**Hand-over after the visit to the flight-park operator**

They want a single-seat, battery-electric, vertical take-off aircraft for short, low flights over their own land. They run the fleet, train the pilots and pay for every repair, so a bent part costs them twice: once for the part and once for the lost day. Across their sites and similar customers we expect 100 aircraft a year.

What they need:

- Pilots up to 100 kg. 20 minutes of hover with a 75 kg pilot.
- No more than 32 kW drawn in hover with the heaviest pilot.
- Empty mass 115.5 kg at most, so that it stays in the ultralight class.
- Flies from pads 4.5 m square, rotors turning.
- Parks in bays 1.9 m wide, 2.7 m long and 1.45 m high. One person gets it ready, without tools.
- A touchdown at 2.5 m/s with a 100 kg pilot must not bend anything.
- Losing any one motor or battery, or one side of the power supply, may force an immediate landing but not a fall.
- Site staff replace a damaged motor or propeller, or whatever carries them, within an hour using hand tools.
- It charges where it stands. Their chargers are for 104 V batteries at 25 A.
- Air from -5 to 40 °C. It stands out in showers but flies dry.

They will pay about €45,000, so our works cost should stay below €30,000, batteries included.

Our own shop cuts, bends, welds and machines metal, forms and prints plastics, and assembles electronics. Regular suppliers cover castings, forgings, extrusions, mouldings, rubber, composites, springs, gears, heat treatment and coating, so nothing is ruled out on that score.

They accept an open cabin. They do not accept waiting for a factory technician.

**Design reasoning**

## What has to be lifted

I size for 231 kg at take-off: 124 kg of pieces, 7 kg of cables and a 100 kg pilot. That is 231 × 9.81 = 2,266 N. It is already above the mass the brief allows; the check returns to this.

## Eight rotors on a 4.5 m pad

| Question | Option | Result |
|---|---|---|
| Lift | Four single rotors | One dead motor tips the craft over |
| | Eight rotors in a ring | The pad limits them to 1.3 m each and leaves a clear circle of 1.1 m radius; nose and tail reach 1.2 m |
| | **Four coaxial pairs** | Costs some hover power, but needs only four arms |
| Parking | Fixed arms, propellers off | 2.47 m over the motors, against 1.9 m |
| | **Folding arms and blades** | About 1.66 m |
| Body | Carbon shell and arms | Lightest, but moulds and lay-up work against the €30,000 |
| | **Aluminium cage, formed ABS skins** | Heavier; cheap tools; an arm or panel can be replaced |
| Landing | Rigid legs on rubber | Even a 38 mm sole crushed flat gives 2.5² / (2 × 0.038 × 9.81) = 8.4 g on average |
| | **Sprung legs** | About 90 mm of travel gives 3.5 g |

The propellers are 1.6 m. Hover power goes roughly as one over diameter, so 1.4 m would turn 32 kW into 37 kW. With 1.8 m on the same arms the tips would use up nearly all of the 0.1 m beside the tail, and longer arms add mass.

Each pod carries 566 N in hover and gives 1,110 N at full speed. One rotor of a pair gives 690 N alone, so a dead motor still leaves the thrust for a level landing.

## Direct drive

Hover needs 21.3 N m at 1,690 rpm. The motor is rated at 24.5 N m, with 42 N m at peak, so there is no gearbox to service. The bell turns on two sealed 6005 bearings, and one M10 screw clamps the stack, so it takes thrust both ways.

A 0.29 kg blade with its centre of mass near 0.35 m pulls 0.29 × 0.35 × 247² = 6.2 kN at 2,360 rpm. Its 10 mm pivot screw is held in both hub and clamp plate: 39 MPa in double shear. PTFE-faced washers clamp the root, so a folded blade stays where it is put.

## A fold that carries full thrust

The stop face lies 678 mm from the rotor axis and sees 1,110 × 0.678 = 753 N m. If the joint pivots on the face's upper edge, 41 mm above the pins' mid-height, hinge and latch together pull 18 kN. Half of that puts 58 MPa on the 10 mm catch pin in double shear.

The hinge axis is vertical, so thrust doesn't try to fold the arm. The latch's slot is an arc about its pivot, so load can't turn it open. A spring pin in the latch's toe drops into the outer hinge half, and a sensor reports the lock.

The arm tube is 70 × 1.5. At the sleeve's end it carries 1,110 × 0.556 / 5,410 mm³ = 114 MPa, against a yield of 240 MPa. Its holes are in the sides, near the neutral axis.

## A cage that survives its own welds

The spar is 70 × 2.5. At the waist rails' front welds it carries 1,110 N × 1.0 m / 8,640 mm³ = 128 MPa. Welded 6061 keeps only about 110 MPa beside the seam. The whole cage is therefore solution treated and aged after welding, which restores 240 MPa. It doesn't restore fatigue strength: the seams' life is still to be worked out, and the spar's wall must grow if it is too short. The spar ends and leg hinges are finished after that, because heat treatment moves them.

## Landing without a repair bill

The touchdown brings 231 × 2.5² / 2 = 722 J. Each front leg is a milled rocker without a weld, and the two squeeze one shock strut between their cranks. Each rear leg has its own strut. Gas holds the legs on their stops with the pilot aboard; oil takes up the landing.

Below the seat cushion lies a 50 mm foam pad that crushes at roughly 10 g, for a landing that uses up the legs. It is replaced afterwards.

## Two packs, each reaching every pod

Four bought modules of 51.8 V and 46 Ah hold 9.5 kWh and make two 104 V packs. One side feeds the upper motors, the other the lower. A fused tie lets either pack run all eight. If one distribution block fails, four rotors still give 4 × 690 = 2,760 N.

Once either pack is down to 15%, the flight computer forces a landing. Should one pack then fail, the other still holds 0.15 × 4.75 = 0.71 kWh, or 80 s of hover at 32 kW.

Each motor has a 10 mm² supply pair for 39 A in hover and 117 A at most. The leads run inside spar and arm, with a loose coil for the fold, and part at two plugs in the arm's root. The two controllers sit just inboard of the pod, one on each side of the arm, with their fins in the upper rotor's downwash.

## A hundred a year

| Pieces | Material | Process, and what it asks |
|---|---|---|
| Cage, rear legs | 6061-T6 | Sawn or bent, notched, welded; bends of four diameters or more, vents in closed tubes |
| Arm tubes | 6061-T6 | Sawn, drilled in a jig |
| Hinge halves, latches, front legs | 7075-T6 | Milled; strong, and never welded |
| Hubs, clamp plates | 7075-T6 | Milled |
| Motor bases, bells | 6061-T6 | Turned, then milled |
| Shafts, retainers | Stainless steel 420 | Turned from hardened bar |
| Body panels, seat shells | ABS | Vacuum formed; the tail splits at the arms' axis so both skins draw off rearward |
| Pack housings, tray | 5052-H32 | Laser cut, folded |
| Lamp collars, pod lenses | ABS, acrylic | Injection moulded, 800 of each a year; 1.5° draft |
| Lamp housings, computer case | PA12 | Printed, no tools |
| Feet | EPDM | Moulded, cored soles |

The hinge halves are symmetrical top to bottom, so one pattern of each serves all four corners. The main bought parts are motor stators and magnet rings, bearings, blades, cell modules, contactors, struts, plugs, flight instruments and harness.

## Build and service

The cage is welded, aged, drilled and coated. Legs, floor, packs and avionics follow, then seat, controls and skins. Each arm is wired and tested on the bench, then hung on its hinge screw.

A damaged arm comes off with two plugs and that screw. A balanced propeller comes off with six screws, reached through holes in its clamp plate. Packs charge through sockets in the side panels.

## Check against the brief

| Target | Verdict |
|---|---|
| 100 kg pilot | Met: full thrust is 4,440 N against 2,266 N |
| 20 min with 75 kg | Missed: 9.5 kWh / 27 kW = 21 min to empty, but the forced landing at 15% comes after 18 min; a 100 kg pilot gets 18 min to empty and 15 min to the forced landing. At 115.5 kg empty, 24 kW gives 24 min until the packs are flat and 20 min to the forced landing, with no margin; whether that holds, and whether one pack at 15% can still land the craft, even at -5 °C, is to be tested, and if it can't, the limit must rise |
| 32 kW in hover | Not met yet: calculated at 32 kW, no margin, and at 34 kW with some 8 kg of parachute; at 115.5 kg empty it is 29 kW, to be tested |
| 115.5 kg empty | **Missed: 131 kg** |
| 4.5 m pad | Met: 3.92 × 4.02 m |
| Parking bay | Met: about 1.66 × 2.40 × 1.30 m |
| Ready without tools | Not met yet: latches, pins and blades move by hand, but one person can't carry 131 kg from bay to pad; it needs a trolley with a hand lift |
| 2.5 m/s touchdown | Not met yet; at risk on slippery ground and on ground that grips very hard |
| One failure | To be tested in flight; thrust suffices in each case, but the loss of a motor or a distribution block leaves others at some 34 N m, above their rated 24.5; how long the windings bear that must be worked out first |
| One-hour exchange | To be tested for motor, propeller and arm; missed for the inner hinge halves, bonded to spars that are welded in: they need a clamped joint without adhesive, and the operator must be asked whether the spars count |
| 104 V, 25 A chargers | To be tested: charging socket and fuse are rated at 40 A, a load of 63%, and the lead has cores of 4 mm² to match; parts for just 25 A would leave a long charge no margin, since the fuse sits in a warm pack |
| -5 to 40 °C, showers | To be tested; the packs have no heater, so the cell maker must allow 25 A below 0 °C or one must be added; air at 40 °C takes some 4% more hover power than at 15 °C, which the weight budget must cover |
| €30,000 | Not costed: parts and shop hours must be priced before release; served by tube, formed ABS, few moulds and common hinge parts |

The mass is the serious one: at 131 kg the craft is outside the ultralight class. Carbon skins and arms are the first place to recover it, at the expense of the price. Skins and arm tubes weigh only some 9 kg, so cage, hinges, motor bases and bells must lose mass too, but not the windings, which a dead neighbour already overloads. A weight budget must show that this is enough.

Other trade-offs I accept, save where a change is named:

- The legs bottom if the craft lands at 2.5 m/s with no rotor lift on slippery ground. On ground that grips very hard, keel, belly beam and rear brace may yield. The feet need hard, smooth caps, broad enough to slide on turf instead of digging in, and struts tuned to that and drop-tested on turf and on hard ground.
- The motors have only bearing lips and varnish against water; if a soaking of the parked craft harms them, each needs a rain cover.
- The tail skins are bonded and must be cut free with a wire; whether site staff can do that and bond them again is to be tried, and if not, they need screws.
- The pilot climbs over a rail 0.78 m high; a fold-out step must halve that. Its place, its hinge and the tube that bears the pilot's weight are still to be worked out.
- There is no rescue parachute; a rocket-drawn one must be added, which stops the rotors before it fires and brings the mass to be saved to about 24 kg. Its place, its anchorage on the cage and its way out between the rotors are still to be worked out. Close to the ground it can't open in time; its maker must name that height, and the operator be asked about flights below it.

Open points, none of them in the model below yet:

- Holding up release: mass, cost, fatigue, inner hinge joint, feet and struts, step, parachute, and every test or trial still open above.
- Due by the first delivery: the trolley.

design.py (build123d, millimetres) builds the pieces and their assembly, and ends with product, the parts list, where each made piece names the folder of its shop programs. Its other words: bodies: what moves as one, the first standing still; joins: how the copies of a body hold; joints: a tree, each at 0 in the pose drawn; flexible: thin and springy; stops: copies that meet at the end of a range; loops: pins that close a linkage; cables: drawn only; order: each copy with the way it comes from, and how far; show: about six seconds of the product at work; carries: the load of its use; yearly: how many are made in a year; spec: the ratings, loads, sizes and flows of such a product; drives: what moves each axis; tools: tool points with their payload; balances: it walks, flies, swims or balances. Part 1 of 5:

FILE: design.py
"""Rictor X4: a single-seat multicopter with four folding arms and eight coaxial rotors. +y is the nose."""

import functools
import math
from typing import NamedTuple

from build123d import *
from build123d.topology.shape_core import SkipClean


# ---------------------------------------------------------------- main sizes
HEIGHT = 1300
PROP_D = 1600
ARM_Z = 667  # height of the arms' axes
ARM_L = 1186  # from a spar's middle to the rotor axis: pods 2320 apart across
SWEEP = 12  # the rear arms lean back, the front arms forward
SPAR_Y = 963  # pods 2420 apart fore and aft, 2570 over the motors
TAIL_Y = -1150
NOSE_SEAM_Y, NOSE_Y = 1068, 1235
SIDES = ((1, "right"), (-1, "left"))
CLEARANCE = {3: 3.4, 4: 4.5, 5: 5.5, 6: 6.6, 8: 9, 10: 11}  # screw holes
PITCH = {3: 0.5, 4: 0.7, 5: 0.8, 6: 1, 8: 1.25, 10: 1.5, 12: 1.75}
X, Y, Z = Vector(1, 0, 0), Vector(0, 1, 0), Vector(0, 0, 1)
ON_FLOOR = (Align.CENTER, Align.CENTER, Align.MIN)
HANGING = (Align.CENTER, Align.CENTER, Align.MAX)


def cos(angle):
    return math.cos(math.radians(angle))


def sin(angle):
    return math.sin(math.radians(angle))


def polar(r, angle):
    return r * cos(angle), r * sin(angle)


def across(point, side):
    """A point of the right side, on the given side."""
    point = Vector(point)
    return Vector(side * point.X, point.Y, point.Z)


def facing(at, way):
    """The place of a screw or nut whose axis points that way."""
    return Plane(origin=at, z_dir=way).location


def outline(*corners):
    """A closed outline from corners (x, y) or (x, y, radius)."""
    with BuildSketch() as shape:
        with BuildLine():
            Polyline(*[c[:2] for c in corners], close=True)
        make_face()
        for x, y, radius in (c for c in corners if len(c) > 2 and c[2]):
            fillet(shape.vertices().sort_by_distance((x, y, 0))[0], radius)
    face = shape.face()
    return face if face.normal_at().Z > 0 else -face


def turned(*profile):
    """A body of revolution about z, from its (radius, z) profile."""
    with BuildPart() as body:
        with BuildSketch(Plane.XZ):
            add(outline(*profile))
        revolve(axis=Axis.Z)
    return body.part


def bore(at, way, d, depth):
    """Drills into the piece that is being built."""
    with Locations(facing(at, way)):
        Cylinder(d / 2, depth, align=ON_FLOOR, mode=Mode.SUBTRACT)


def tapped(at, way, d, depth):
    """Drills and taps a blind hole, with the tap drill three pitches deeper than the thread."""
    core, floor = (d - PITCH[d]) / 2, depth + 3 * PITCH[d]
    plug = turned((0, 0), (d / 2, 0), (d / 2, depth), (core, depth), (core, floor), (0, floor + 0.6 * core))
    add(plug.moved(facing(at, way)), mode=Mode.SUBTRACT)


def thread(d, start, end, male=False, pitch=None):
    return {"male": male, "d": d, "pitch": pitch or PITCH[d], "from": list(start), "to": list(end)}


# ---------------------------------------------------------------- skin: corners on the right side
SKIN = 1.6
SHOULDER_Y, HIP_Y = -700, 300  # the sides run parallel between these
BAND_X, BAND_TAIL_X, BAND_NOSE_X = 316, 249, 196  # the waist band that the arms pass through
BAND_LOW, BAND_TOP = 632, 735
CREASE, CHINE = Vector(346, SHOULDER_Y, 602), Vector(286, SHOULDER_Y, 222)  # upper and lower edge of the flank
FLANK_NOSE = Vector(215, NOSE_SEAM_Y, 602)
SPAR_SLOT = 78
SEAM_Y, SEAM_GAP = -205, 0.5  # between the rear and the front side panel; each piece keeps this far from a seam
SILL_EDGE_Z = 759  # the side panels' edge, beside the sill rail
TAIL_SEAM_Y, TUB_FOOT_Z = -712, 235  # the tail's two skins end here
ROLL_R, FLOOR_EDGE_R, COVE_R, SKIN_DRAFT = 7, 6, 4, 4  # the rolled rims, the foot of each recess, and the cove along the band
RIM_LEAN, BROW_Z, RIM_CROWN = 23, 750, 583  # the hoop's rim: its slope, its lowest edge and its length up the slope
RECESS_DEPTH = 50
RECESS_MOUTH = ((254, 16, 22), (114, 556, 42), (0, 569, 600))  # half width, height up the rim's plane and radius, on the right half
RECESS_FLOOR = ((200, 72, 12), (97, 532, 24), (0, 542, 450))
WINDOW = ((187, 82, 12), (111, 422, 12))
LAMP_FACE_Y, LAMP_FRAME = -1134, ((238, 0, 5), (243, 6, 6))  # the sunk face of the lamp band; x, distance proud of that face and radius of its side posts
LEDGE_Z, LEDGE_SLOPE, LEDGE_T, TUB_RIM_W = 663, 20, 14, 14
TUB_KNEE, TUB_RAKE, TUB_KNEE_R = (-1135, 532), 53, 150  # y, z at which the tub's rims turn forward
UNDERTRAY_KNEE, UNDERTRAY_RAKE, UNDERTRAY_EDGE_Z, TUB_FLANGE = (-1120, 610), 47.5, 520, 12
LAMP_X, LAMP_Z, LAMP_SIZE, LAMP_RING = 201, 710, 64, 10
STRIP_FROM, STRIP_TO, STRIP_W, STRIP_PROUD, STRIP_LIFT = 398, 578, 16, 4, 11.5  # along the rim's plane, and off it


def facet(a, b, c, inside):
    """The plane through three points that looks away from a fourth."""
    a, b, c = Vector(a), Vector(b), Vector(c)
    normal = (b - a).cross(c - a).normalized()
    return Plane(origin=a, z_dir=normal if normal.dot(a - Vector(inside)) > 0 else -normal)


def folded_from(plane, a, b, angle, keep):
    """The plane that turns away by an angle at the line a to b of another; keep lies on the side that stays."""
    out = (b - a).cross(plane.z_dir).normalized()
    out = -out if out.dot(Vector(keep) - a) > 0 else out
    return Plane(origin=a, z_dir=plane.z_dir * cos(angle) + out * sin(angle))


def other_side(plane, side):
    return Plane(origin=across(plane.origin, side), z_dir=across(plane.z_dir, side))


def meeting(start, way, planes):
    """Where a ray from inside leaves the body that the planes bound."""
    start = Vector(start)
    return start + way * min((p.origin - start).dot(p.z_dir) / way.dot(p.z_dir) for p in planes if way.dot(p.z_dir) > 1e-6)


def side_point(y, z, planes):
    return meeting((-2000, y, z), X, planes)


class Panel(NamedTuple):
    """A formed panel: mounds bounded by facets, with rounded creases, trimmed square to its main facet."""
    frame: Plane  # the main facet, on which the piece is built
    mounds: tuple
    crease: float
    wall: float
    edge: tuple  # (point, corner radius) all round
    windows: tuple = ()

    def flat(self, corners):
        return outline(*[(*tuple(self.frame.to_local_coords(p))[:2], r) for p, r in corners])

    def mirrored(self, side):
        flip = lambda corners: tuple((across(p, side), r) for p, r in corners)
        frame = Plane(across(self.frame.origin, side), across(self.frame.x_dir, side), across(self.frame.z_dir, side))
        mounds = tuple(tuple(other_side(f, side) for f in m) for m in self.mounds)
        return Panel(frame, mounds, self.crease, self.wall, flip(self.edge), tuple(map(flip, self.windows)))


def both_halves(*corners):
    right = [(Vector(p), r) for p, r in corners]
    return tuple(right + [(across(p, -1), r) for p, r in reversed(right)])


def main_facet(plane, along):
    return Plane(plane.origin, along - plane.z_dir * along.dot(plane.z_dir), plane.z_dir)


CABIN = Vector(0, 0, 600)
# Side panels: the waist band above, the flank below, from tail to nose.
BAND = tuple(facet(a, b, Vector(a) + Z, CABIN) for a, b in (
    ((BAND_X, SHOULDER_Y, ARM_Z), (BAND_X, HIP_Y, ARM_Z)),
    ((BAND_X, SHOULDER_Y, ARM_Z), (BAND_TAIL_X, TAIL_Y, ARM_Z)),
    ((BAND_X, HIP_Y, ARM_Z), (BAND_NOSE_X, NOSE_SEAM_Y, ARM_Z))))
HIP = Y * (HIP_Y - SHOULDER_Y)
FLANK = (facet(CREASE, CHINE, CREASE + HIP, CABIN), facet(CREASE + HIP, CHINE + HIP, FLANK_NOSE, CABIN))
LEDGE = Vector(BAND_X, SHOULDER_Y, BAND_LOW)
BAND_MOUND = (BAND[0], BAND[2], Plane((BAND_X, 0, BAND_TOP), z_dir=(cos(48), 0, sin(48))), Plane((BAND_X, 0, CREASE.Z), z_dir=(cos(60), 0, -sin(60))))
FLANK_MOUND = (*FLANK, facet(CREASE, LEDGE, CREASE + HIP, CABIN), facet(CREASE + HIP, LEDGE + HIP, FLANK_NOSE, CABIN), Plane(CHINE, z_dir=(cos(42), 0, -sin(42))),
               folded_from(FLANK[1], side_point(500, 250, FLANK), side_point(NOSE_SEAM_Y, 470, FLANK), 35, FLANK_NOSE))
SLOT_LOW, SLOT_TOP = ARM_Z - SPAR_SLOT / 2, ARM_Z + SPAR_SLOT / 2


def side_skin(y, z):
    return max((side_point(y, z, mound) for mound in (BAND_MOUND, FLANK_MOUND)), key=lambda p: p.X)


def side_panel(wall, *edge):
    return Panel(main_facet(FLANK[0], Y), (BAND_MOUND, FLANK_MOUND), 12, wall, tuple((side_skin(y, z), r) for y, z, r in edge))


REAR_SIDE_PANEL = side_panel(SKIN, (TAIL_SEAM_Y + SEAM_GAP, 200, 30), (SEAM_Y - SEAM_GAP, 200, 3), (SEAM_Y - SEAM_GAP, SILL_EDGE_Z, 3), (TAIL_SEAM_Y + SEAM_GAP, SILL_EDGE_Z, 3))
FRONT_SIDE_PANEL = side_panel(SKIN, (SEAM_Y + SEAM_GAP, 200, 3), (480, 200, 200), (NOSE_SEAM_Y, 452, 8), (NOSE_SEAM_Y, SLOT_LOW - 3, 8), (958, SLOT_LOW - 5, 36), (958, SLOT_TOP + 2, 36),
                              (NOSE_SEAM_Y, SLOT_TOP, 8), (NOSE_SEAM_Y, 742, 8), (HIP_Y + 100, SILL_EDGE_Z, 0), (SEAM_Y + SEAM_GAP, SILL_EDGE_Z, 3))

# Hoop fairing: rim, sails, roof, recess and lamp band in one skin above the arms' axes. It is drawn off its tool toward the tail.
RIM = Plane((0, TAIL_Y - 3, BROW_Z), X, (0, -cos(RIM_LEAN), sin(RIM_LEAN)))  # y up the slope, z out of the tail


def rim_point(x, up, depth=0):
    return RIM.from_local_coords((x, up, -depth))


RIM_FOOT, RIM_TOP = rim_point(267, 24), rim_point(126, 570)
SAIL_FOOT, SAIL_FLARE = Vector(352, SHOULDER_Y, RIM_FOOT.Z), 4
SAIL_FRONT = SAIL_FOOT + Vector(sin(SAIL_FLARE), cos(SAIL_FLARE), 0) * 100
SAIL_LEAN, SAIL_TUCK, SAIL_R = 21.5, 40, 600
SAILS = (facet(RIM_FOOT, RIM_TOP, SAIL_FOOT, CABIN), facet(SAIL_FOOT, SAIL_FRONT, SAIL_FOOT + Vector(-sin(SAIL_LEAN), 0, cos(SAIL_LEAN)), CABIN))
SAIL_FEET = tuple(facet(a, b, a - Vector(cos(SAIL_TUCK), 0, sin(SAIL_TUCK)), CABIN) for a, b in ((RIM_FOOT, SAIL_FOOT), (SAIL_FOOT, SAIL_FRONT)))
ROOF_CAMBER, ROOF_R, ROOF_CORNER_R = 7, 700, 55
ROOF_RIDGE = (rim_point(0, RIM_CROWN), Vector(0, TAIL_SEAM_Y, HEIGHT + ROOF_R / cos(ROOF_CAMBER) - ROOF_R))
ROOF = facet(*ROOF_RIDGE, ROOF_RIDGE[0] + Vector(cos(ROOF_CAMBER), 0, -sin(ROOF_CAMBER)), CABIN)
BROW = Plane(RIM.origin, z_dir=(0, -sin(SKIN_DRAFT), -cos(SKIN_DRAFT)))
RECESS = RIM.offset(-RECESS_DEPTH)
LAMP_FACE = Plane((0, LAMP_FACE_Y, LAMP_Z), X, -Y)

# Tail tub: ledge, undertray and both flanks with their rolled rims, below the arms' axes. It is drawn the same way.
FLANK_WAIST, FLANK_FLARE, FLANK_R = 100, (14.5, 3), 900  # how far behind the shoulder the flank turns in, and its angles in plan
WAIST = Vector(-FLANK_WAIST * math.tan(math.radians(FLANK_FLARE[1])), -FLANK_WAIST, 0)
TUB_FLANKS = tuple(facet(CREASE + WAIST, CHINE + WAIST, CREASE + WAIST + Vector(sin(angle), cos(angle), 0), CABIN) for angle in FLANK_FLARE)
TUB_SHOULDER = facet(CREASE, LEDGE, side_point(TAIL_Y, 640, TUB_FLANKS), CABIN)
TUB_LEDGE = Plane((0, TAIL_Y, LEDGE_Z), z_dir=(0, -sin(LEDGE_SLOPE), cos(LEDGE_SLOPE)))
TUB_RIMS = (facet((0, *TUB_KNEE), (100, *TUB_KNEE), TUB_LEDGE.origin, CABIN), Plane((0, *TUB_KNEE), X, (0, -cos(TUB_RAKE), -sin(TUB_RAKE))))
UNDERTRAY = tuple(Plane((0, *UNDERTRAY_KNEE), X, (0, -cos(angle), -sin(angle))) for angle in (0, UNDERTRAY_RAKE))

# Cowl and nose
COWL_TOP = facet((0, 700, 838), (100, 700, 838), (0, NOSE_SEAM_Y, 790), CABIN)
COWL_SIDE = facet((160, 700, 838), (145, NOSE_SEAM_Y, 790), (BAND_NOSE_X + 2, NOSE_SEAM_Y, 746), CABIN)
COWL_PANEL = Panel(main_facet(COWL_TOP, X), ((COWL_TOP, COWL_SIDE, other_side(COWL_SIDE, -1)),), 25, SKIN, both_halves(
    ((92, 745, 832), 20), ((92, 880, 815), 20), ((138, 880, 815), 20), ((138, 735, 833), 12), ((246, 670, 758), 12), ((BAND_NOSE_X - 2, NOSE_SEAM_Y - 2, 750), 6),
    ((140, NOSE_SEAM_Y, 790), 0)))
NOSE_TIP = Plane((0, NOSE_Y, 660), X, Y)
NOSE_BASE = ((145, 790), (BAND_NOSE_X + 2, 744), (213, 602), (184, 452))  # x, z at the seam
NOSE_CORNERS = [Vector(x, NOSE_SEAM_Y + 2, z) for x, z in NOSE_BASE]
NOSE_SIDES = [facet(a, b, (x, NOSE_Y, z), CABIN + Y * 1000) for a, b, (x, z) in zip(NOSE_CORNERS, NOSE_CORNERS[1:], ((115, 710), (135, 660), (125, 600)))]
NOSE_FACETS = (NOSE_TIP, *NOSE_SIDES, *[other_side(f, -1) for f in NOSE_SIDES],
               *[facet(a, across(a, -1), (0, NOSE_Y, z), CABIN + Y * 1000) for a, z in ((NOSE_CORNERS[0], 725), (NOSE_CORNERS[3], 590))])
NOSE_PANEL = Panel(NOSE_TIP, (NOSE_FACETS,), 25, SKIN, both_halves(((230, NOSE_SEAM_Y, 810), 0), ((230, NOSE_SEAM_Y, 430), 0)))

HANDED_PANELS = {"Rear side": REAR_SIDE_PANEL, "Front side": FRONT_SIDE_PANEL}
PANELS = {"Cowl": COWL_PANEL, "Nose": NOSE_PANEL, **{f"{name} {hand}": panel.mirrored(s) for name, panel in HANDED_PANELS.items() for s, hand in SIDES}}
PANEL_DEPTH = {"Nose": NOSE_Y - NOSE_SEAM_Y - 2}  # a cup, sawn off level


def local_plane(frame, plane):
    return Plane(frame.to_local_coords(plane.origin), z_dir=frame.to_local_coords(frame.origin + plane.z_dir))


@functools.cache
def mound_core(name, number):
    """A mound less its crease radius, in the panel's own frame."""
    panel = PANELS[name]
    box = panel.flat(panel.edge).bounding_box()
    with BuildPart() as core:
        with Locations((box.center().X, box.center().Y, 20)):
            Box(box.size.X + 60, box.size.Y + 60, 260, align=HANGING)
        for plane in panel.mounds[number]:
            split(bisect_by=local_plane(panel.frame, plane).offset(-panel.crease), keep=Keep.BOTTOM)
    return core.part


def mounded(name, inset):
    """The body under a panel's outer face (inset 0) or inner face (inset its wall)."""
    panel = PANELS[name]
    with BuildPart() as body:
        for number in range(len(panel.mounds)):
            add(offset(mound_core(name, number), panel.crease - inset, kind=Kind.ARC, mode=Mode.PRIVATE))
    return body.part


def formed(name):
    panel = PANELS[name]
    with BuildPart() as shell:
        add(mounded(name, 0))
        add(mounded(name, panel.wall), mode=Mode.SUBTRACT)
        extrude(panel.flat(panel.edge), PANEL_DEPTH.get(name, 200), both=True, mode=Mode.INTERSECT)
        for window in panel.windows:
            extrude(panel.flat(window), 200, both=True, mode=Mode.SUBTRACT)
        for at, way, d in panel_holes(name):
            bore(at + way * 2, -way, d, panel.wall + 4)
    return shell.part


def panel_holes(name):
    """Screw holes on the outer face, with their outward axes, in the panel's frame."""
    frame = PANELS[name].frame
    return [(frame.to_local_coords(h.at), frame.to_local_coords(frame.origin + h.way), h.d) for h in HOLES.get(name, ())]


# ---------------------------------------------------------------- the tail's two skins; inset 0 is the outer face, SKIN the inner one
TAIL_MIDDLE = Vector(0, -820, 750)


def both(plane):
    return plane, other_side(plane, -1)


def bounded(planes, inset):
    """The tail's room, less what lies in front of planes."""
    with BuildPart() as body:
        with Locations(TAIL_MIDDLE):
            Box(900, 760, 1300)
        for plane in planes:
            split(bisect_by=plane.offset(-inset), keep=Keep.BOTTOM)
    return body.part


def curved(a, b, radius, inset):
    """All that lies behind two planes and the wide arc that joins them."""
    crease = a.offset(-inset).intersect(b.offset(-inset))
    aside, back = polar(1500, a.z_dir.get_angle(b.z_dir) / 2)
    with BuildPart() as body:
        with BuildSketch(Plane(crease.position + crease.direction * (TAIL_MIDDLE - crease.position).dot(crease.direction), a.z_dir + b.z_dir, crease.direction)):
            add(outline((0, 0, radius - inset), (-back, aside), (-2000, aside), (-2000, -aside), (-back, -aside)))
        extrude(amount=1500, both=True)
    return body.part


def crease_between(body, a, b, y):
    """The edges, right and left, in which two planes meet near y."""
    point = a.intersect(b).intersect(Plane.XZ.offset(-y))
    return [min(body.edges(), key=lambda edge: edge.distance_to(across(point, s))) for s, _ in SIDES]


def edges_in(body, plane):
    return body.edges().filter_by(lambda edge: all(abs((edge @ t - plane.origin).dot(plane.z_dir)) < 1e-3 for t in (0, 0.5, 1)))


def arch(*corners):
    """An outline from its right half and the crown in its middle."""
    return outline(*corners, *[(-x, y, r) for x, y, r in reversed(corners[:-1])])


def lamp_band(inset, low, high):
    """The waist band round the tail, with the sunk face between its side posts."""
    posts = [(x, LAMP_FACE_Y - proud, r) for x, proud, r in LAMP_FRAME]
    corner, front = side_point(posts[-1][1], ARM_Z, BAND[1:2]), SHOULDER_Y + 60
    half = [*posts, (corner.X, corner.Y, 5), (BAND_X, SHOULDER_Y, 600), (BAND_X + (front - SHOULDER_Y) * math.tan(math.radians(2)), front, 0)]
    with BuildPart() as band:
        with BuildSketch(Plane.XY.offset(low)):
            add(outline(*half, *[(-x, y, r) for x, y, r in reversed(half)]))
            if inset:
                offset(amount=-inset)
        extrude(amount=high - low)
    return band.part


@functools.cache
def fairing_body(inset):
    with BuildPart() as body:
        add(bounded((RIM, BROW), inset))
        add(curved(*both(ROOF), ROOF_R, inset), mode=Mode.INTERSECT)
        for planes in (SAILS, SAIL_FEET):
            for s, _ in SIDES:
                add(curved(*[other_side(plane, s) for plane in planes], SAIL_R, inset), mode=Mode.INTERSECT)
        for a, b, y, radius in ((SAILS[1], ROOF, -600, ROOF_CORNER_R), (SAILS[0], SAIL_FEET[0], -1000, 20), (SAIL_FEET[0], BROW, -1000, 30)):
            fillet(crease_between(body, a, b, y), radius - inset)
        for plane, corners in ((RIM, RECESS_MOUTH), (RECESS, RECESS_FLOOR)):
            with BuildSketch(plane.offset(-inset)):
                add(arch(*corners))
                if inset:
                    offset(amount=inset / 2)  # its walls lean about 35 degrees
        loft(ruled=True, mode=Mode.SUBTRACT)
        fillet(edges_in(body, RIM.offset(-inset)), ROLL_R - inset)
        fillet(edges_in(body, RECESS.offset(-inset)), FLOOR_EDGE_R + inset)
        add(lamp_band(inset, 600, BROW_Z + 12))
        fillet(body.edges(Select.NEW).filter_by(lambda edge: edge.center().Z > LAMP_Z and edge.center().Y < SHOULDER_Y + 55), COVE_R + inset)
    return body.part


def tub_wall(z, y):
    """The x of the wall inside the tub's rim."""
    rim = meeting((0, 0, z), -Y, TUB_RIMS).Y
    return side_point(rim, z, TUB_FLANKS).X - TUB_RIM_W - (y - rim) * math.tan(math.radians(SKIN_DRAFT))


TUB_WALL = ((180, 0), (280, 600), (TUB_KNEE[1], 200))  # heights of its corners below the ledge, and their radii


@functools.cache
def tub_body(inset):
    with BuildPart() as recess:
        for y in (TAIL_Y - 10, SHOULDER_Y + 40):
            top = LEDGE_Z - LEDGE_T - (y - TAIL_Y) * math.tan(math.radians(SKIN_DRAFT))
            half = [*[(tub_wall(z, y), z, r) for z, r in TUB_WALL], (tub_wall(LEDGE_Z - LEDGE_T, y), top, 26)]
            with BuildSketch(Plane.XZ.offset(-y)):
                add(outline(*half, *[(-x, z, r) for x, z, r in reversed(half)]))
                if inset:
                    offset(amount=inset)
        loft(ruled=True)
        add(curved(*UNDERTRAY, 60, inset), mode=Mode.SUBTRACT)
    with BuildPart() as body:
        add(bounded((TUB_LEDGE, *both(TUB_SHOULDER), Plane((0, 0, TUB_FOOT_Z - 8), z_dir=-Z), Plane.XZ.offset(-SHOULDER_Y - 30).reverse()), inset))
        add(curved(*TUB_RIMS, TUB_KNEE_R, inset), mode=Mode.INTERSECT)
        for s, _ in SIDES:
            add(curved(*[other_side(plane, s) for plane in TUB_FLANKS], FLANK_R, inset), mode=Mode.INTERSECT)
        for a, b, radius in ((TUB_FLANKS[0], TUB_SHOULDER, 16), (TUB_SHOULDER, TUB_LEDGE, 30)):
            fillet(crease_between(body, a, b, -1050), radius - inset)
        add(recess.part, mode=Mode.SUBTRACT)
        for planes, radius in ((TUB_RIMS, ROLL_R - inset), (UNDERTRAY, FLOOR_EDGE_R + inset)):
            face = planes[1].offset(-inset)
            fillet([edge for edge in edges_in(body, face) if abs((edge % 0.5).X) < 0.9 and edge.length > 50], radius)
        band = lamp_band(inset, 620, ARM_Z + 60)
        add(band - bounded((Plane.XY.offset(LEDGE_Z - LEDGE_T / 2), *both(Plane.YZ.offset(BAND_TAIL_X - TUB_RIM_W / 2))), 0))
    return body.part


def undertray_window():
    """Below the undertray's edge only a flange is left inside each rim; in the undertray's plane."""
    points = [meeting((0, 0, z), -Y, UNDERTRAY) for z in (TUB_FOOT_Z - 30, TUB_WALL[1][0], UNDERTRAY_EDGE_Z)]
    half = [(tub_wall(p.Z, p.Y) - TUB_FLANGE, UNDERTRAY[1].to_local_coords(p).Y, r) for p, r in zip(points, (0, 300, 12))]
    return outline(*half, *[(-x, y, r) for x, y, r in reversed(half)])


def fairing_window():
    return outline(*WINDOW, *[(-x, y, r) for x, y, r in reversed(WINDOW)])


def lamp_windows():
    with BuildSketch() as windows:
        with GridLocations(2 * LAMP_X, 0, 2, 1):
            RectangleRounded(LAMP_SIZE + 2, LAMP_SIZE + 2, 15)
    return windows.faces()


SPAR_NOTCHES = [(Vector(0, -SPAR_Y, ARM_Z) + way * 250, way, SPAR_SLOT, 70) for way in (Vector(s * cos(SWEEP), -sin(SWEEP), 0) for s, _ in SIDES)]


def tail_skin(body, low, high, *windows):
    """The wall of a body, trimmed square, with windows (plane, face) and a half-round notch for each end of the spar."""
    with BuildPart() as skin:
        add(body(0))
        add(body(SKIN), mode=Mode.SUBTRACT)
        with Locations((0, TAIL_SEAM_Y - SEAM_GAP, low)):
            Box(900, 900, high - low, align=(Align.CENTER, Align.MAX, Align.MIN), mode=Mode.INTERSECT)
        for plane, face in windows:
            extrude(plane * face, SKIN + 2, both=True, mode=Mode.SUBTRACT)
        for notch in SPAR_NOTCHES:
            bore(*notch)
    return skin.part


def make_hoop_fairing():
    with BuildPart() as fairing:
        add(tail_skin(fairing_body, ARM_Z + SEAM_GAP, HEIGHT + 10, (RECESS, fairing_window()), *[(LAMP_FACE, face) for face in lamp_windows()]))
        for at, way, d in STRIP_HOLES:
            bore(at + way * 2, -way, d, SKIN + 4)
    return fairing.part


def make_tail_tub():
    return tail_skin(tub_body, TUB_FOOT_Z, ARM_Z - SEAM_GAP, (UNDERTRAY[1], undertray_window()))


# ---------------------------------------------------------------- cage: (diameter, wall)
# The tubes are bent at four diameters or more and TIG welded. A weld leaves 110 MPa beside it, too little for full thrust or a hard landing:
# so the cage and the rear legs are solution treated, straightened in their jigs and aged, which gives 240; the spars' ends and the legs' hinges are drilled in line after that.
SPAR, BEAM, KEEL, TAIL_POST, MAIN, LEG = (70, 2.5), (40, 2), (35, 1.5), (35, 2), (32, 1.5), (32, 2.5)
STOUT, BEARER, STRUT, BRACE = (30, 2.5), (30, 1.5), (25, 1.5), (22, 1.5)
BEND_R, SPAR_R, STRUT_BEND_R = 140, 280, 100
HARNESS_BAR, HARNESS_Z = (28, 5), 815  # level with the shoulders: a crash of 9 g forward gives it 170 MPa and the roll stays 150
CONSOLE_Z = 320  # a tube beside each thigh carries the controls
SILL_Z, SILL_Y, STANCHION_Y = 765, (-330, 520), (-205, 250)  # the rail that the pilot climbs over; y of its first and last bend
VENT_D, VENT_AT = 3, 0.45  # each closed tube has a vent, part way along its first leg
FOLD_AT = 508  # the arms' hinge faces, from a spar's middle
SLEEVE_L, SLEEVE_BORE_L, SLEEVE_SCREWS = 122, 100, (64, 109)
HOOP_X = 115
HOOP_PATH = ((-946, 930), (-728, 1266), (420, 1161))  # y, z of its bends
ROOF_TUBES, LINER_TUBE_Z = (0, 335, 735), 1150
BELLY_Z, BEAM_Y, BEAM_X, KEEL_X = 184, -850, 244, 196  # the beam's ends lie behind the rear legs
KEEL_PATH = ((KEEL_X, 520, BELLY_Z), (140, 900, 340))
RAIL_INSET = 42  # waist rail inside the band
POST_TOP_X, POST_KNEE, POST_FOOT_X = 120, (123, -975, 450), 160
TAIL_TUBE_Z, DIAGONAL_Z, DIAGONAL_X, LEG_Z = 408, 378, 136, 332
STRUTS, STRUT_RUN = ((-470, -1), (-420, 1), (10, -1), (60, 1)), 190  # y on the keel, and lean
PACK_TUBES, CABIN_TUBES, FRONT_FOOT_Y = (-740, -385), (-610, -290), 384
SEAT_TUBE_Y, SEAT_FRONT_Z, SEAT_ARCH = 120, 250, (100, 225)  # the middle seat tube is arched: x of its bends, and its y
NOSE_STRUT_Y = (375, 640)  # on the keel and on the rail
BACK_TUBES = (300, 590)  # their heights
FOOT_X, FOOT_R, REAR_FOOT_Y = 331, 24, -1140
FOOT_SOLE, FOOT_L = 38, 120  # rubber under the leg's end, which takes an ordinary touchdown; length of the boot above the ball's middle
FOOT_SOCKET_Z, FOOT_HOLLOW = FOOT_SOLE - FOOT_R, (16, 22)  # the sole is cored out, so that it gives
LEG_CAP_T = 4  # closes the rear leg's end inside the boot
# Each leg swings up against a shock strut, whose gas holds it on its stop with the pilot aboard and whose oil takes up a landing
FRONT_HINGE, FRONT_SWING = (110, 138), 22  # x, z; the front legs are rockers, which squeeze one strut between their cranks
FRONT_LUG_T, FRONT_LUG_GAP = 8, 34  # they hang between lugs on a pair of cross tubes
REAR_LUG_L, REAR_LUG_DROP, REAR_LUG_T, REAR_LUG_GAP = 40, 10, 6, 48  # each rear leg swings with its brace on a hub behind the belly beam
REAR_HUB, HUB_LEAD_IN, REAR_HUB_X, REAR_BRACE_X = (32, 45), 0.5, 210, 207
REAR_BRACE, REAR_BRACE_Z = (30, 5), 132
POST_FORK_L, LEG_FORK_L = 48, 20  # the rear leg's upper length is its strut, between two forks: from the tail post and from the leg's tube to the pins
SPACER_TUBE, SPACER_NAMES = (10, 2), {KEEL[0]: "Keel sleeve", STRUT[0]: "Deck sleeve", BRACE[0]: "Stay sleeve"}  # bolts and flange nuts clamp on these
ANCHOR_TUBE = (16, 2)  # sleeves for the lap belt's bolts
POST_D, POST_THREAD = 12, 12  # threaded posts that carry the panels
HAT_D, HAT_FLANGE, PANEL_HOLE = 6.5, (15, 1), 9.5  # a panel's screw clamps a top-hat bush to the post, and the panel can grow 1.5 each way under its flange
STUD_HEAD, STUD_L = (38, 1.2), 10  # the fairing and the tub are bonded to studs in their posts, so that no screw shows
BAND_POSTS = ((1, -530), (1, SEAM_Y - 55), (1, SEAM_Y + 55), (1, 180), (2, 540), (2, 900))  # leg of the rail, and y
CABLE_HOLE = 46


class Spot(NamedTuple):
    """A point on a tube's centre line."""
    at: Vector
    along: Vector
    d: float
    copy: str


class Tube(NamedTuple):
    copy: str
    path: list
    d: float
    wall: float
    hosts: list  # the tubes that its ends are notched for
    holes: list
    radius: float

    def spot(self, leg=0, **place):
        """The point of one straight leg at which x, y or z has that value."""
        (axis, value), = place.items()
        a, b, k = self.path[leg], self.path[leg + 1], "xyz".index(axis)
        return Spot(a + (b - a) * ((value - tuple(a)[k]) / (tuple(b)[k] - tuple(a)[k])), (b - a).normalized(), self.d, self.copy)

    def crown(self, corner):
        """The middle of the bend at a corner; a tube that ends there is notched a little wider."""
        before, after = ((self.path[k + 1] - self.path[k]).normalized() for k in (corner - 1, corner))
        inward = self.radius / cos(before.get_angle(after) / 2) - self.radius
        return Spot(self.path[corner] + (after - before).normalized() * inward, (before + after).normalized(), self.d + 0.4, self.copy)

    @property
    def frame(self):
        """The piece's own frame: z along its first leg, x toward its first bend or along its first host."""
        axis = (self.path[1] - self.path[0]).normalized()
        toward = self.path[2] - self.path[1] if len(self.path) > 2 else self.hosts[0].along * math.copysign(1, self.hosts[0].along.dot(axis))
        return Plane(self.path[0], toward - axis * toward.dot(axis), axis)


class Shock(NamedTuple):
    """A bought oleo-pneumatic strut."""
    length: float  # between its eyes, extended
    stroke: float
    d: float
    plunger: float
    barrel: tuple  # from its own eye to each end of the cylinder
    eye: tuple  # bore, outside and width


FRONT_SHOCK, REAR_SHOCK = Shock(250, 65, 40, 28, (22, 160), (12, 26, 15.6)), Shock(155, 34, LEG[0], 25, (18, 100), (16, 24, 7))


class Hole(NamedTuple):
    at: Vector  # on the face under the screw's head
    way: Vector  # out of that face
    d: float


CAGE, HOLES, POST_SCREWS, BOLTS, BOLT_SLEEVES, STUDS = {}, {}, {}, {}, [], []


def lay(name, size, *route, radius=BEND_R):
    """Adds a tube to the cage, through points and spots; it is notched and welded at each spot."""
    copies = CAGE.setdefault(name, [])
    path = [p.at if isinstance(p, Spot) else Vector(p) for p in route]
    copies.append(Tube(f"{name}-{len(copies) + 1}", path, *size, [p for p in route if isinstance(p, Spot)], [], radius))
    return copies[-1]


def post(name, spot, face, *layers, d=POST_D):
    """A threaded post from a tube to the inside of layers (piece, thickness), whose outer face is that plane."""
    top = meeting(spot.at, face.z_dir, [face])
    POST_SCREWS.setdefault(layers[0][0], []).append((facing(top, face.z_dir), sum(thickness for _, thickness in layers)))
    for piece, thickness in layers:
        HOLES.setdefault(piece, []).append(Hole(top, face.z_dir, PANEL_HOLE if piece in PANELS else CLEARANCE[6]))
        top -= face.z_dir * thickness
    return lay(name, (d, 0), spot, top)


def stud_post(name, spot, face, *skins):
    """A post with a bonding stud, whose head lies inside skins; face is their outer plane."""
    top = meeting(spot.at, face.z_dir, [face]) - face.z_dir * (SKIN + STUD_HEAD[1])
    STUDS.append((facing(top, face.z_dir), skins))
    return lay(name, (POST_D, 0), spot, top)


def bolt(use, tube, spot, way, *layers, sleeve=SPACER_TUBE):
    """A bolt through layers (piece, thickness), the innermost first, and through a sleeve in a tube."""
    tube.holes.append((spot.at + way * (tube.d / 2 + 1), -way, sleeve[0], tube.d + 2))
    BOLT_SLEEVES.append(("Anchor sleeve" if sleeve == ANCHOR_TUBE else SPACER_NAMES[tube.d], facing(spot.at - way * tube.d / 2, way), tube.copy))
    top = spot.at + way * (tube.d / 2)
    for piece, thickness in layers:
        top += way * thickness
        HOLES.setdefault(piece, []).append(Hole(top, way, CLEARANCE[6]))
    BOLTS.setdefault(use, []).append((facing(top, way), facing(spot.at - way * tube.d / 2, -way)))


def arm_way(side, end):
    return Vector(side * cos(SWEEP), end * sin(SWEEP), 0)


def spar_spot(end, x):
    spar = SPARS[end]
    return spar.spot(int((x > 0) == (spar.path[2].X > 0)), x=x)


def rail_on_spar(side, end, band):
    """Where the rail, running inside one facet of the band, meets a spar."""
    return spar_spot(end, side * meeting((0, end * SPAR_Y, ARM_Z), arm_way(1, end), [band.offset(-RAIL_INSET)]).X)


SPAR_END = FOLD_AT - SLEEVE_L + SLEEVE_BORE_L
SPARS = {}
for end in (-1, 1):
    apex = Vector(0, end * SPAR_Y, ARM_Z)
    SPARS[end] = lay("Spar", SPAR, apex + arm_way(-1, end) * SPAR_END, apex, apex + arm_way(1, end) * SPAR_END, radius=SPAR_R)
    SPARS[end].holes.append((apex - Y * end * 40, Y * end, CABLE_HOLE, 45))
    for s, _ in SIDES:
        normal = arm_way(s, end).cross(Z)
        SPARS[end].holes.extend((apex + arm_way(s, end) * (FOLD_AT - u) + normal * 36, -normal, CLEARANCE[6], 72) for u in SLEEVE_SCREWS)
BELLY_BEAM = Tube("Belly beam-1", [Vector(-BEAM_X, BEAM_Y, BELLY_Z), Vector(BEAM_X, BEAM_Y, BELLY_Z)], *BEAM, [], [], 0)
CAGE["Belly beam"] = [BELLY_BEAM]

HOOPS, RAILS, KEELS, TAIL_POSTS, SIDE_STRUTS, NOSE_STRUTS, ROLL_STAYS, HOOP_STAYS, CONSOLES, SILLS, STANCHIONS, LEGS = ({} for _ in range(12))
for s, hand in SIDES:
    HOOPS[s] = lay(f"Hoop {hand}", MAIN, spar_spot(-1, s * HOOP_X), *[(s * HOOP_X, y, z) for y, z in HOOP_PATH], spar_spot(1, s * HOOP_X))
    bends = [(s * (BAND_X - RAIL_INSET), meeting((BAND_X - RAIL_INSET, 0, ARM_Z), Y * end, [band.offset(-RAIL_INSET)]).Y, ARM_Z) for end, band in ((-1, BAND[1]), (1, BAND[2]))]
    RAILS[s] = lay("Waist rail", MAIN, rail_on_spar(s, -1, BAND[1]), *bends, rail_on_spar(s, 1, BAND[2]))
    KEELS[s] = lay(f"Keel {hand}", KEEL, BELLY_BEAM.spot(x=s * KEEL_X), *[across(p, s) for p in KEEL_PATH], spar_spot(1, s * HOOP_X))
    TAIL_POSTS[s] = lay(f"Tail post {hand}", TAIL_POST, spar_spot(-1, s * POST_TOP_X), across(POST_KNEE, s), BELLY_BEAM.spot(x=s * POST_FOOT_X))
    SIDE_STRUTS[s] = [lay("Side strut", STRUT, KEELS[s].spot(y=y), RAILS[s].spot(1, y=y + lean * STRUT_RUN)) for y, lean in STRUTS]
    NOSE_STRUTS[s] = lay(f"Nose strut {hand}", STOUT, KEELS[s].spot(y=NOSE_STRUT_Y[0]), RAILS[s].spot(2, y=NOSE_STRUT_Y[1]))
    ROLL_STAYS[s] = lay(f"Roll stay {hand}", STOUT, RAILS[s].spot(1, y=-450), HOOPS[s].spot(2, y=-560))
    HOOP_STAYS[s] = lay(f"Hoop stay {hand}", BRACE, spar_spot(-1, s * 200), HOOPS[s].spot(1, z=1040))
    CONSOLES[s] = lay(f"Console tube {hand}", BRACE, SIDE_STRUTS[s][3].spot(z=CONSOLE_Z), NOSE_STRUTS[s].spot(z=CONSOLE_Z))
    over_rail = [p + Z * (SILL_Z - ARM_Z) for p in (RAILS[s].spot(1, y=SILL_Y[0]).at, RAILS[s].path[2], RAILS[s].spot(2, y=SILL_Y[1]).at)]
    SILLS[s] = lay(f"Sill rail {hand}", STRUT, ROLL_STAYS[s].spot(z=SILL_Z), *over_rail, RAILS[s].spot(2, y=NOSE_STRUT_Y[1]), radius=STRUT_BEND_R)
    STANCHIONS[s] = [lay("Sill stanchion", BRACE, RAILS[s].spot(1, y=y), SILLS[s].spot(1, y=y)) for y in STANCHION_Y]
SHOULDER_BAR = lay("Harness bar", HARNESS_BAR, *[ROLL_STAYS[s].spot(z=HARNESS_Z) for s in (-1, 1)])
TAIL_BAR = lay("Tail tube", STRUT, *[TAIL_POSTS[s].spot(1, z=TAIL_TUBE_Z) for s in (-1, 1)])
lay("Tail diagonal", BRACE, TAIL_POSTS[-1].spot(1, z=DIAGONAL_Z), BELLY_BEAM.spot(x=DIAGONAL_X))
ROOF_BARS = [lay("Roof tube", STRUT, *[HOOPS[s].spot(2 + (y > HOOP_PATH[2][0]), y=y) for s in (-1, 1)]) for y in ROOF_TUBES]
ROOF_BARS.append(lay("Roof tube", STRUT, *[HOOPS[s].spot(1, z=LINER_TUBE_Z) for s in (-1, 1)]))
CAP_BAR = lay("Cap tube", STRUT, *[HOOPS[s].crown(2) for s in (-1, 1)])
PACK_BARS = [lay("Pack tube", BEARER, *[KEELS[s].spot(y=y) for s in (-1, 1)]) for y in PACK_TUBES]
CABIN_BARS = [lay("Cabin tube", STRUT, *[RAILS[s].spot(1, y=y) for s in (-1, 1)]) for y in CABIN_TUBES]
BACK_BARS = [lay(f"Back tube {which}", BRACE, *[SIDE_STRUTS[s][2].spot(z=z) for s in (-1, 1)]) for which, z in zip(("lower", "upper"), BACK_TUBES)]
SEAT_BARS = [lay("Seat tube rear", STRUT, *[KEELS[s].spot(y=SEAT_TUBE_Y) for s in (-1, 1)]),
             lay("Seat tube front", STRUT, *[NOSE_STRUTS[s].spot(z=SEAT_FRONT_Z) for s in (-1, 1)])]
SEAT_RISE = SEAT_BARS[1].path[0] - SEAT_BARS[0].path[0]
SEAT_ARCH_Z = BELLY_Z + (SEAT_ARCH[1] - SEAT_TUBE_Y) * SEAT_RISE.Z / SEAT_RISE.Y
SEAT_MIDDLE = lay("Seat tube middle", STRUT, KEELS[-1].spot(y=SEAT_ARCH[1]), *[(s * SEAT_ARCH[0], SEAT_ARCH[1], SEAT_ARCH_Z) for s in (-1, 1)], KEELS[1].spot(y=SEAT_ARCH[1]),
                  radius=STRUT_BEND_R)
LEG_BARS = {k: lay("Leg tube", LEG, *[KEELS[s].spot(y=FRONT_FOOT_Y + k * (FRONT_LUG_GAP / 2 + FRONT_LUG_T + LEG[0] / 2)) for s in (-1, 1)]) for k in (1, -1)}
lay("Heel tube", STRUT, *[KEELS[s].spot(1, y=760) for s in (-1, 1)])

REAR_LUG = Plane((0, BEAM_Y, BELLY_Z), (0, -cos(REAR_LUG_DROP), -sin(REAR_LUG_DROP)), X)
REAR_HINGE = REAR_LUG.from_local_coords((REAR_LUG_L, 0, 0))
LEG_LINES, BRACES = {}, {}  # each rear strut's upper pin, with x along that pin and z down the leg
for number, (s, hand) in enumerate(SIDES, 1):
    root, ball = TAIL_POSTS[s].spot(1, z=LEG_Z), Vector(s * FOOT_X, REAR_FOOT_Y, FOOT_R)
    down = (ball - root.at).normalized()
    LEG_LINES[s] = Plane(root.at + down * POST_FORK_L, down.cross(root.along), down)
    LEGS[s] = lay("Rear leg", LEG, LEG_LINES[s].origin + down * (REAR_SHOCK.length + LEG_FORK_L), ball - down * (FOOT_SOCKET_Z + LEG_CAP_T))
    BRACES[s] = lay(f"Rear brace {hand}", REAR_BRACE, Spot(REAR_HINGE + X * s * REAR_BRACE_X, X, REAR_HUB[0], f"Rear hub-{number}"), LEGS[s].spot(z=REAR_BRACE_Z))
    under = (Y - down * down.Y).normalized()
    LEGS[s].holes.append((ball - down * (FOOT_L + 8) + under * (LEG[0] / 2 + 1), -under, VENT_D, LEG[1] + 3))

for name, (tube, *_) in CAGE.items():
    if len(tube.hosts) == 2:
        out = tube.frame.y_dir * (-1 if tube.frame.y_dir.Z > 0.01 else 1)
        tube.holes.append((tube.path[0] + (tube.path[1] - tube.path[0]) * VENT_AT + out * (tube.d / 2 + 1), -out, VENT_D, tube.wall + 3))

# Posts for the skin
for s, hand in SIDES:
    rear, front = ((f"{name} {hand}", panel.wall) for name, panel in HANDED_PANELS.items())
    mirror_of = functools.partial(other_side, side=s)
    for leg, y in BAND_POSTS:
        post("Band post" if y < SEAM_Y else "Sill post", RAILS[s].spot(leg, y=y), mirror_of(BAND[(1, 0, 2)[leg]]), rear if y < SEAM_Y else front)
    for strut, (name, side) in zip(SIDE_STRUTS[s], [("Flank post", rear)] * 2 + [("Hip post", front)] * 2):
        post(name, strut.spot(z=345), mirror_of(FLANK[0]), side)
    post("Bow post", KEELS[s].spot(2, z=500), mirror_of(FLANK[1]), front)
    post("Shoulder post", SIDE_STRUTS[s][0].spot(z=560), mirror_of(FLANK[0]), rear)
    for y in (-925, -800):
        stud_post("Seam post", RAILS[s].spot(y=y), mirror_of(BAND[1]), "Hoop fairing", "Tail tub")
    stud_post("Sail post", HOOPS[s].spot(1, z=1062), mirror_of(SAILS[0]), "Hoop fairing")
    stud_post("Liner post", ROOF_BARS[-1].spot(x=s * 50), RECESS, "Hoop fairing")
    stud_post("Fascia post", TAIL_POSTS[s].spot(z=612), UNDERTRAY[1], "Tail tub")
    post("Cowl post", spar_spot(1, s * 76), COWL_TOP, ("Cowl", SKIN))
    post("Cowl post rear", HOOPS[s].spot(3, y=892), COWL_TOP, ("Cowl", SKIN))
    post("Nose post", spar_spot(1, s * 76), NOSE_TIP, ("Nose", SKIN))


def notches(tube):
    """The hole-saw cuts at a tube's ends: start, way, diameter and depth, in the piece's frame."""
    cuts = []
    for host in tube.hosts:
        a, b = tube.path[:2] if host.at == tube.path[0] else tube.path[:-3:-1]
        slant = abs((b - a).normalized().dot(host.along))
        reach = (tube.d / 2 + host.d / 2 * slant) / math.sqrt(1 - slant**2) + 2
        cuts.append((host.at - host.along * reach, host.along, host.d, 2 * reach))
    return in_frame(tube, cuts)


def tube_frame(tube):
    axis = (tube.path[1] - tube.path[0]).normalized()
    return tube.frame if tube.hosts or len(tube.path) > 2 else Plane(tube.path[0], Y - axis * axis.Y, axis)

def in_frame(tube, cuts):
    frame = tube_frame(tube)
    return [(frame.to_local_coords(at), frame.to_local_coords(frame.origin + way), d, depth) for at, way, d, depth in cuts]


def centre_line(path, radius):
    """Bends and straights; the straights come in short lengths, so that no face is long and thin."""
    with BuildLine() as centre:
        FilletPolyline(*path, radius=radius) if len(path) > 2 else Line(*path)
    edges = []
    for edge in centre.wire().order_edges():
        count = math.ceil(edge.length / 80) if edge.geom_type == GeomType.LINE else 1
        edges += [edge.trim(k / count, (k + 1) / count) for k in range(count)] if count > 1 else [edge]
    return Wire(edges)


def tubular(d, wall, path, radius, cuts):
    """A tube along a path, less drilled and sawn cuts (start, way, diameter, depth)."""
    line = centre_line(path, radius)
    with SkipClean(), BuildPart() as tube:
        with BuildSketch(Plane(path[0], z_dir=path[1] - path[0])):
            Circle(d / 2)
            Circle(d / 2 - wall, mode=Mode.SUBTRACT)
        sweep(path=line, clean=False)
        for at, way, size, depth in cuts:
            add(Solid.make_cylinder(size / 2, depth, Plane(at, z_dir=way)), mode=Mode.SUBTRACT, clean=False)
    return tube.part


def bolt_sleeve(tube, size=SPACER_TUBE):
    with BuildPart() as sleeve:
        with BuildSketch():
            Circle(size[0] / 2)
            Circle(size[0] / 2 - size[1], mode=Mode.SUBTRACT)
        extrude(amount=tube[0])
    return sleeve.part


def make_keel_sleeve():
    return bolt_sleeve(KEEL)


def make_stay_sleeve():
    return bolt_sleeve(BRACE)


def make_deck_sleeve():
    return bolt_sleeve(STRUT)


def make_anchor_sleeve():
    return bolt_sleeve(KEEL, ANCHOR_TUBE)


def make_leg_cap():
    with BuildPart() as cap:
        Cylinder(LEG[0] / 2, LEG_CAP_T, align=ON_FLOOR)
    return cap.part


def make_bonding_stud():
    with BuildPart() as stud:
        add(turned((0, -STUD_L), (2.5, -STUD_L), (2.5, 0), (STUD_HEAD[0] / 2, 0), (STUD_HEAD[0] / 2, STUD_HEAD[1]), (0, STUD_HEAD[1])))
        with PolarLocations(13, 6):
            Cylinder(3.5, STUD_HEAD[1], align=ON_FLOOR, mode=Mode.SUBTRACT)
    return stud.part


def top_hat(length):
    r, (flange, t) = HAT_D / 2, HAT_FLANGE
    return turned((2.6, t), (flange / 2, t), (flange / 2, 0), (r, 0), (r, -length), (2.6, -length))


def caged(name):
    """A tube or post of the cage: sawn or bent, notched for its hosts, and drilled."""
    tube = CAGE[name][0]
    path, cuts = [tube_frame(tube).to_local_coords(p) for p in tube.path], notches(tube) + in_frame(tube, tube.holes)
    if tube.wall:
        return tubular(tube.d, tube.wall, path, tube.radius, cuts)
    with BuildPart() as rod:
        Cylinder(tube.d / 2, path[1].Z, align=ON_FLOOR)
        bore(*cuts[0])
        tapped(path[1], -Z, 5, POST_THREAD)
    return rod.part


# ---------------------------------------------------------------- tail lamps and feet
STRIP = Plane(rim_point(0, (STRIP_FROM + STRIP_TO) / 2, -STRIP_LIFT), X, RIM.z_dir)  # its upper end bridges the rim
STRIP_L, STRIP_FOOT, STRIP_SCREW_Y, STRIP_BOARD_Z = STRIP_TO - STRIP_FROM, (-60, 44), 32, -7
STRIP_DEPTH = RECESS_DEPTH + STRIP_LIFT
LENS, BOARD = 3, 1.6
LAMP_PROUD, LAMP_BACK, LAMP_BOARD_Z, LAMP_BOARD = 4, -14, -8, 60
TAIL_LAMPS = [LAMP_FACE.location * Pos(s * LAMP_X, 0) for s, _ in SIDES]
STRIP_SCREWS = [STRIP.location * Pos(0, y, -STRIP_DEPTH - SKIN) * Rot(180, 0, 0) for y in (-STRIP_SCREW_Y, STRIP_SCREW_Y)]
STRIP_HOLES = [Hole(STRIP.from_local_coords((0, y, -STRIP_DEPTH)), RIM.z_dir, d) for y, d in ((-STRIP_SCREW_Y, 3.4), (0, 8), (STRIP_SCREW_Y, 3.4))]
ANTENNA_Y = (905, 1025)
ANTENNAS = [facing(meeting((0, y, ARM_Z), Z, [COWL_TOP]), COWL_TOP.z_dir) for y in ANTENNA_Y]
HOLES["Cowl"] += [Hole(p.position, COWL_TOP.z_dir, 12.5) for p in ANTENNAS]


def make_strip_housing():
    half = STRIP_L / 2
    with BuildPart() as housing:
        with BuildSketch(Plane.YZ):
            add(outline((-half, STRIP_PROUD), (-half, -11, 3), (STRIP_FOOT[0], -STRIP_DEPTH), (STRIP_FOOT[1], -STRIP_DEPTH), (half - 20, -11, 3), (half, -11, 3), (half, STRIP_PROUD)))
        extrude(amount=STRIP_W / 2, both=True)
        for width, length, floor in ((STRIP_W - 2.8, STRIP_L - 3.8, STRIP_PROUD - LENS), (STRIP_W - 5, STRIP_L - 8, STRIP_BOARD_Z - BOARD)):
            with BuildSketch(Plane.XY.offset(floor)):
                RectangleRounded(width, length, 1.2)
            extrude(amount=20, mode=Mode.SUBTRACT)
        bore((0, 0, -STRIP_DEPTH), Z, 8, STRIP_DEPTH)  # the lead's way
        for y in (-STRIP_SCREW_Y, STRIP_SCREW_Y):
            bore((0, y, -STRIP_DEPTH), Z, 2.3, 11)
    return housing.part


def plate(face, thickness):
    with BuildPart() as piece:
        extrude(face, thickness, dir=Z)
    return piece.part


def rounded(width, height, radius, *holes):
    """A rectangle with round corners and holes (x, y, diameter)."""
    with BuildSketch() as shape:
        RectangleRounded(width, height, radius)
        for x, y, d in holes:
            with Locations((x, y)):
                Circle(d / 2, mode=Mode.SUBTRACT)
    return shape.face()


def strip_lens_flat():
    return rounded(STRIP_W - 3.2, STRIP_L - 4.2, 1.2)


def make_strip_lens():
    return plate(strip_lens_flat(), LENS)


def strip_board_flat():
    return rounded(STRIP_W - 5.6, STRIP_L - 9, 1.2)


def make_strip_board():
    return plate(strip_board_flat(), BOARD)


def make_tail_lamp_housing():
    island = LAMP_SIZE - 2 * LAMP_RING - 2
    with BuildPart() as housing:
        with BuildSketch(Plane.XY.offset(LAMP_BACK)):
            RectangleRounded(LAMP_SIZE + 1.5, LAMP_SIZE + 1.5, 14.8)
        extrude(amount=LAMP_PROUD - LAMP_BACK)
        with BuildSketch(Plane.XY.offset(-SKIN)):  # bonding flange
            RectangleRounded(LAMP_SIZE + 4, LAMP_SIZE + 12, 16)
        extrude(amount=-2)
        with BuildSketch(Plane.XY.offset(LAMP_PROUD)):
            RectangleRounded(LAMP_SIZE - 1.6, LAMP_SIZE - 1.6, 13.2)
            RectangleRounded(island, island, 4, mode=Mode.SUBTRACT)
        extrude(amount=-LENS, mode=Mode.SUBTRACT)
        with BuildSketch(Plane.XY.offset(LAMP_PROUD)):  # four light channels
            RectangleRounded(LAMP_BOARD - 2, LAMP_BOARD - 2, 11)
            RectangleRounded(island, island, 4, mode=Mode.SUBTRACT)
            for angle in (45, -45):
                Rectangle(100, 3, rotation=angle, mode=Mode.SUBTRACT)
        extrude(amount=LAMP_BACK - LAMP_PROUD, mode=Mode.SUBTRACT)
        with BuildSketch(Plane.XY.offset(LAMP_BOARD_Z)):
            RectangleRounded(LAMP_BOARD + 0.8, LAMP_BOARD + 0.8, 12.4)
        extrude(amount=LAMP_BACK, mode=Mode.SUBTRACT)
    return housing.part


def tail_lens_flat():
    with BuildSketch() as ring:
        RectangleRounded(LAMP_SIZE - 2, LAMP_SIZE - 2, 13)
        RectangleRounded(LAMP_SIZE - 2 * LAMP_RING - 1.6, LAMP_SIZE - 2 * LAMP_RING - 1.6, 4.2, mode=Mode.SUBTRACT)
    return ring.face()


def make_tail_lens():
    return plate(tail_lens_flat(), LENS)


def tail_board_flat():
    return rounded(LAMP_BOARD, LAMP_BOARD, 12)


def make_tail_lamp_board():
    return plate(tail_board_flat(), BOARD)


def foot_body():
    with BuildPart() as body:
        with BuildSketch(Plane.XZ):
            with BuildLine():
                CenterArc((0, 0), FOOT_R, -90, 90)
                Polyline((FOOT_R, 0), (FOOT_R - 1.5, FOOT_L * 0.6), (LEG[0] / 2 + 2.5, FOOT_L), (0, FOOT_L), (0, -FOOT_R))
            make_face()
        revolve(axis=Axis.Z)
    return body.part


def make_foot():
    with BuildPart() as boot:
        add(foot_body())
        bore((0, 0, FOOT_SOCKET_Z), Z, LEG[0] - 1.2, FOOT_L)  # stretched over the leg
        bore((0, 0, FOOT_SOCKET_Z), -Z, *FOOT_HOLLOW)
    return boot.part


def make_beam_plug():
    r, inside = BEAM[0] / 2, BEAM[0] / 2 - BEAM[1] + 0.3
    return turned((0, 4), (r, 4, 3), (r, 0), (inside, 0), (inside, -9), (inside - 1, -10), (inside - 2.5, -10), (inside - 2.5, 1.5), (0, 1.5))


def grommet(d, wall, length):
    """A rubber sleeve with a flange on z = 0."""
    r = d / 2
    return turned((r - wall, 1), (r + 1.2, 1), (r + 1.2, 0), (r, 0), (r, -length), (r - wall, -length))


# ---------------------------------------------------------------- landing gear
# The front legs are drawn in their own plane, as seen from behind on the right side.
FRONT_PLANES = {s: Plane((0, FRONT_FOOT_Y, 0), X * s, Y * -s) for s, _ in SIDES}
ROCKER_T, ROCKER_KNEE, ROCKER_HEEL, ROCKER_THROAT, ROCKER_BELLY = 31, 140, 132, 20, (-18, -95)  # knee and heel along the tang; throat and belly from the hinge
TANG_W, TANG_FILLET = LEG[0] + 1, 6  # the tang is rounded for its boot from this width
CRANK_L, CRANK_W, CRANK_LEAN, CRANK_SLOT, CRANK_SLOT_DEPTH, CRANK_SCREW_L = 81, 30, 10, 16, 17, 30
KEEL_SEAT_R, LEG_STOP, LEG_STOP_AT = 25, 16, 50  # the rocker's back meets the keel at the end of its swing; at rest its crank lies on a square bar
TANG = Plane((FOOT_X, FOOT_R), (KEEL_X - FOOT_X, BELLY_Z - FOOT_R), Z)  # x from the foot's ball up the leg
CRANK = Plane(FRONT_HINGE, polar(1, 90 - CRANK_LEAN), Z)  # x from the hinge up the crank, y inboard
CRANK_PIN = CRANK.from_local_coords((CRANK_L, 0))
FRONT_SHOCK_FITTED = 2 * CRANK_PIN.X
FORK_W, FORK_SLOT, FORK_FLOOR, FORK_TIP, FORK_PIN_D = 25, 13.2, 14, 11, 8
EYE_BALL_W, EYE_NECK, GLAND_L, PISTON_L = 13, 12, 10, 8


def on_crank(x, y):
    """A point of the crank, in the front leg's own frame."""
    return tuple(TANG.to_local_coords(CRANK.from_local_coords((x, y))))[:2]


def front_leg_outline():
    tang, half, tip = TANG_W / 2, CRANK_W / 2, CRANK_L + CRANK_W / 2
    keel = CRANK.to_local_coords(Vector(KEEL_X, BELLY_Z)).rotate(Axis.Z, -FRONT_SWING)
    seat = on_crank(*tuple(keel + Z.cross(keel).normalized() * (KEEL_SEAT_R - KEEL[0] / 2))[:2])
    with BuildSketch() as side:
        add(outline((FOOT_SOCKET_Z, tang), (FOOT_SOCKET_Z, -tang), (ROCKER_KNEE, -tang, 15), (*on_crank(ROCKER_THROAT, -half), 15), (*on_crank(tip, -half), half - 1),
                    (*on_crank(tip, half), half - 1), (*on_crank(ROCKER_BELLY[0], half), half), (*on_crank(*ROCKER_BELLY), 40), (ROCKER_HEEL, tang, 8.5)))
        with Locations(seat):
            Circle(KEEL_SEAT_R, mode=Mode.SUBTRACT)
        fillet(side.vertices().sort_by_distance((*seat, 0))[:2], 6)
    return side.face()


def make_front_leg():
    r, clear = LEG[0] / 2, LEG[0] / 2 + 2 * TANG_FILLET
    with BuildPart() as rocker:
        extrude(front_leg_outline(), ROCKER_T / 2, both=True)
        with BuildSketch():
            add(outline((0, r), (FOOT_L + TANG_FILLET, r, TANG_FILLET), (FOOT_L + TANG_FILLET, clear), (0, clear)))
        revolve(axis=Axis.X, mode=Mode.SUBTRACT)
        with BuildSketch():
            add(outline(*[on_crank(CRANK_L + x, k * CRANK_W) for x, k in ((-CRANK_SLOT_DEPTH, -1), (-CRANK_SLOT_DEPTH, 1), (CRANK_W, 1), (CRANK_W, -1))]))
        extrude(amount=CRANK_SLOT / 2, both=True, mode=Mode.SUBTRACT)
        for x, d in ((0, BUSH_D), (CRANK_L, FRONT_SHOCK.eye[0])):
            bore((*on_crank(x, 0), -ROCKER_T / 2), Z, d, ROCKER_T)
    return rocker.part


def front_lug_flat(hole):
    edge, reach, tube = 17, 55, BELLY_Z - FRONT_HINGE[1]
    return pierced(outline((-edge, -edge, 16), (10, -edge, 20), (reach, tube - 16, 10), (reach, tube + 14, 3), (-edge, tube + 14, 3)), (0, 0, hole))


def make_front_lug():
    return plate(front_lug_flat(HINGE_D), FRONT_LUG_T)


def make_leg_stop():
    with BuildPart() as bar:
        Box(LEG_STOP, LEG_STOP, FRONT_LUG_GAP, align=ON_FLOOR)
    return bar.part


def rear_lug_flat(hole):
    edge, horn = REAR_HUB[0] / 2, BEAM[0] / 2 + 7
    return pierced(outline((0, -horn, 2), (REAR_LUG_L + edge, 2 - edge, 12), (REAR_LUG_L + edge, edge - 2, 12), (0, horn, 2)), (0, 0, BEAM[0]), (REAR_LUG_L, 0, hole))


def make_rear_lug():
    return plate(rear_lug_flat(HINGE_D), REAR_LUG_T)


def make_rear_hub():
    (d, length), r = REAR_HUB, BUSH_D / 2
    return turned((r, HUB_LEAD_IN), (r + HUB_LEAD_IN, 0), (d / 2, 0), (d / 2, length), (r + HUB_LEAD_IN, length), (r, length - HUB_LEAD_IN))
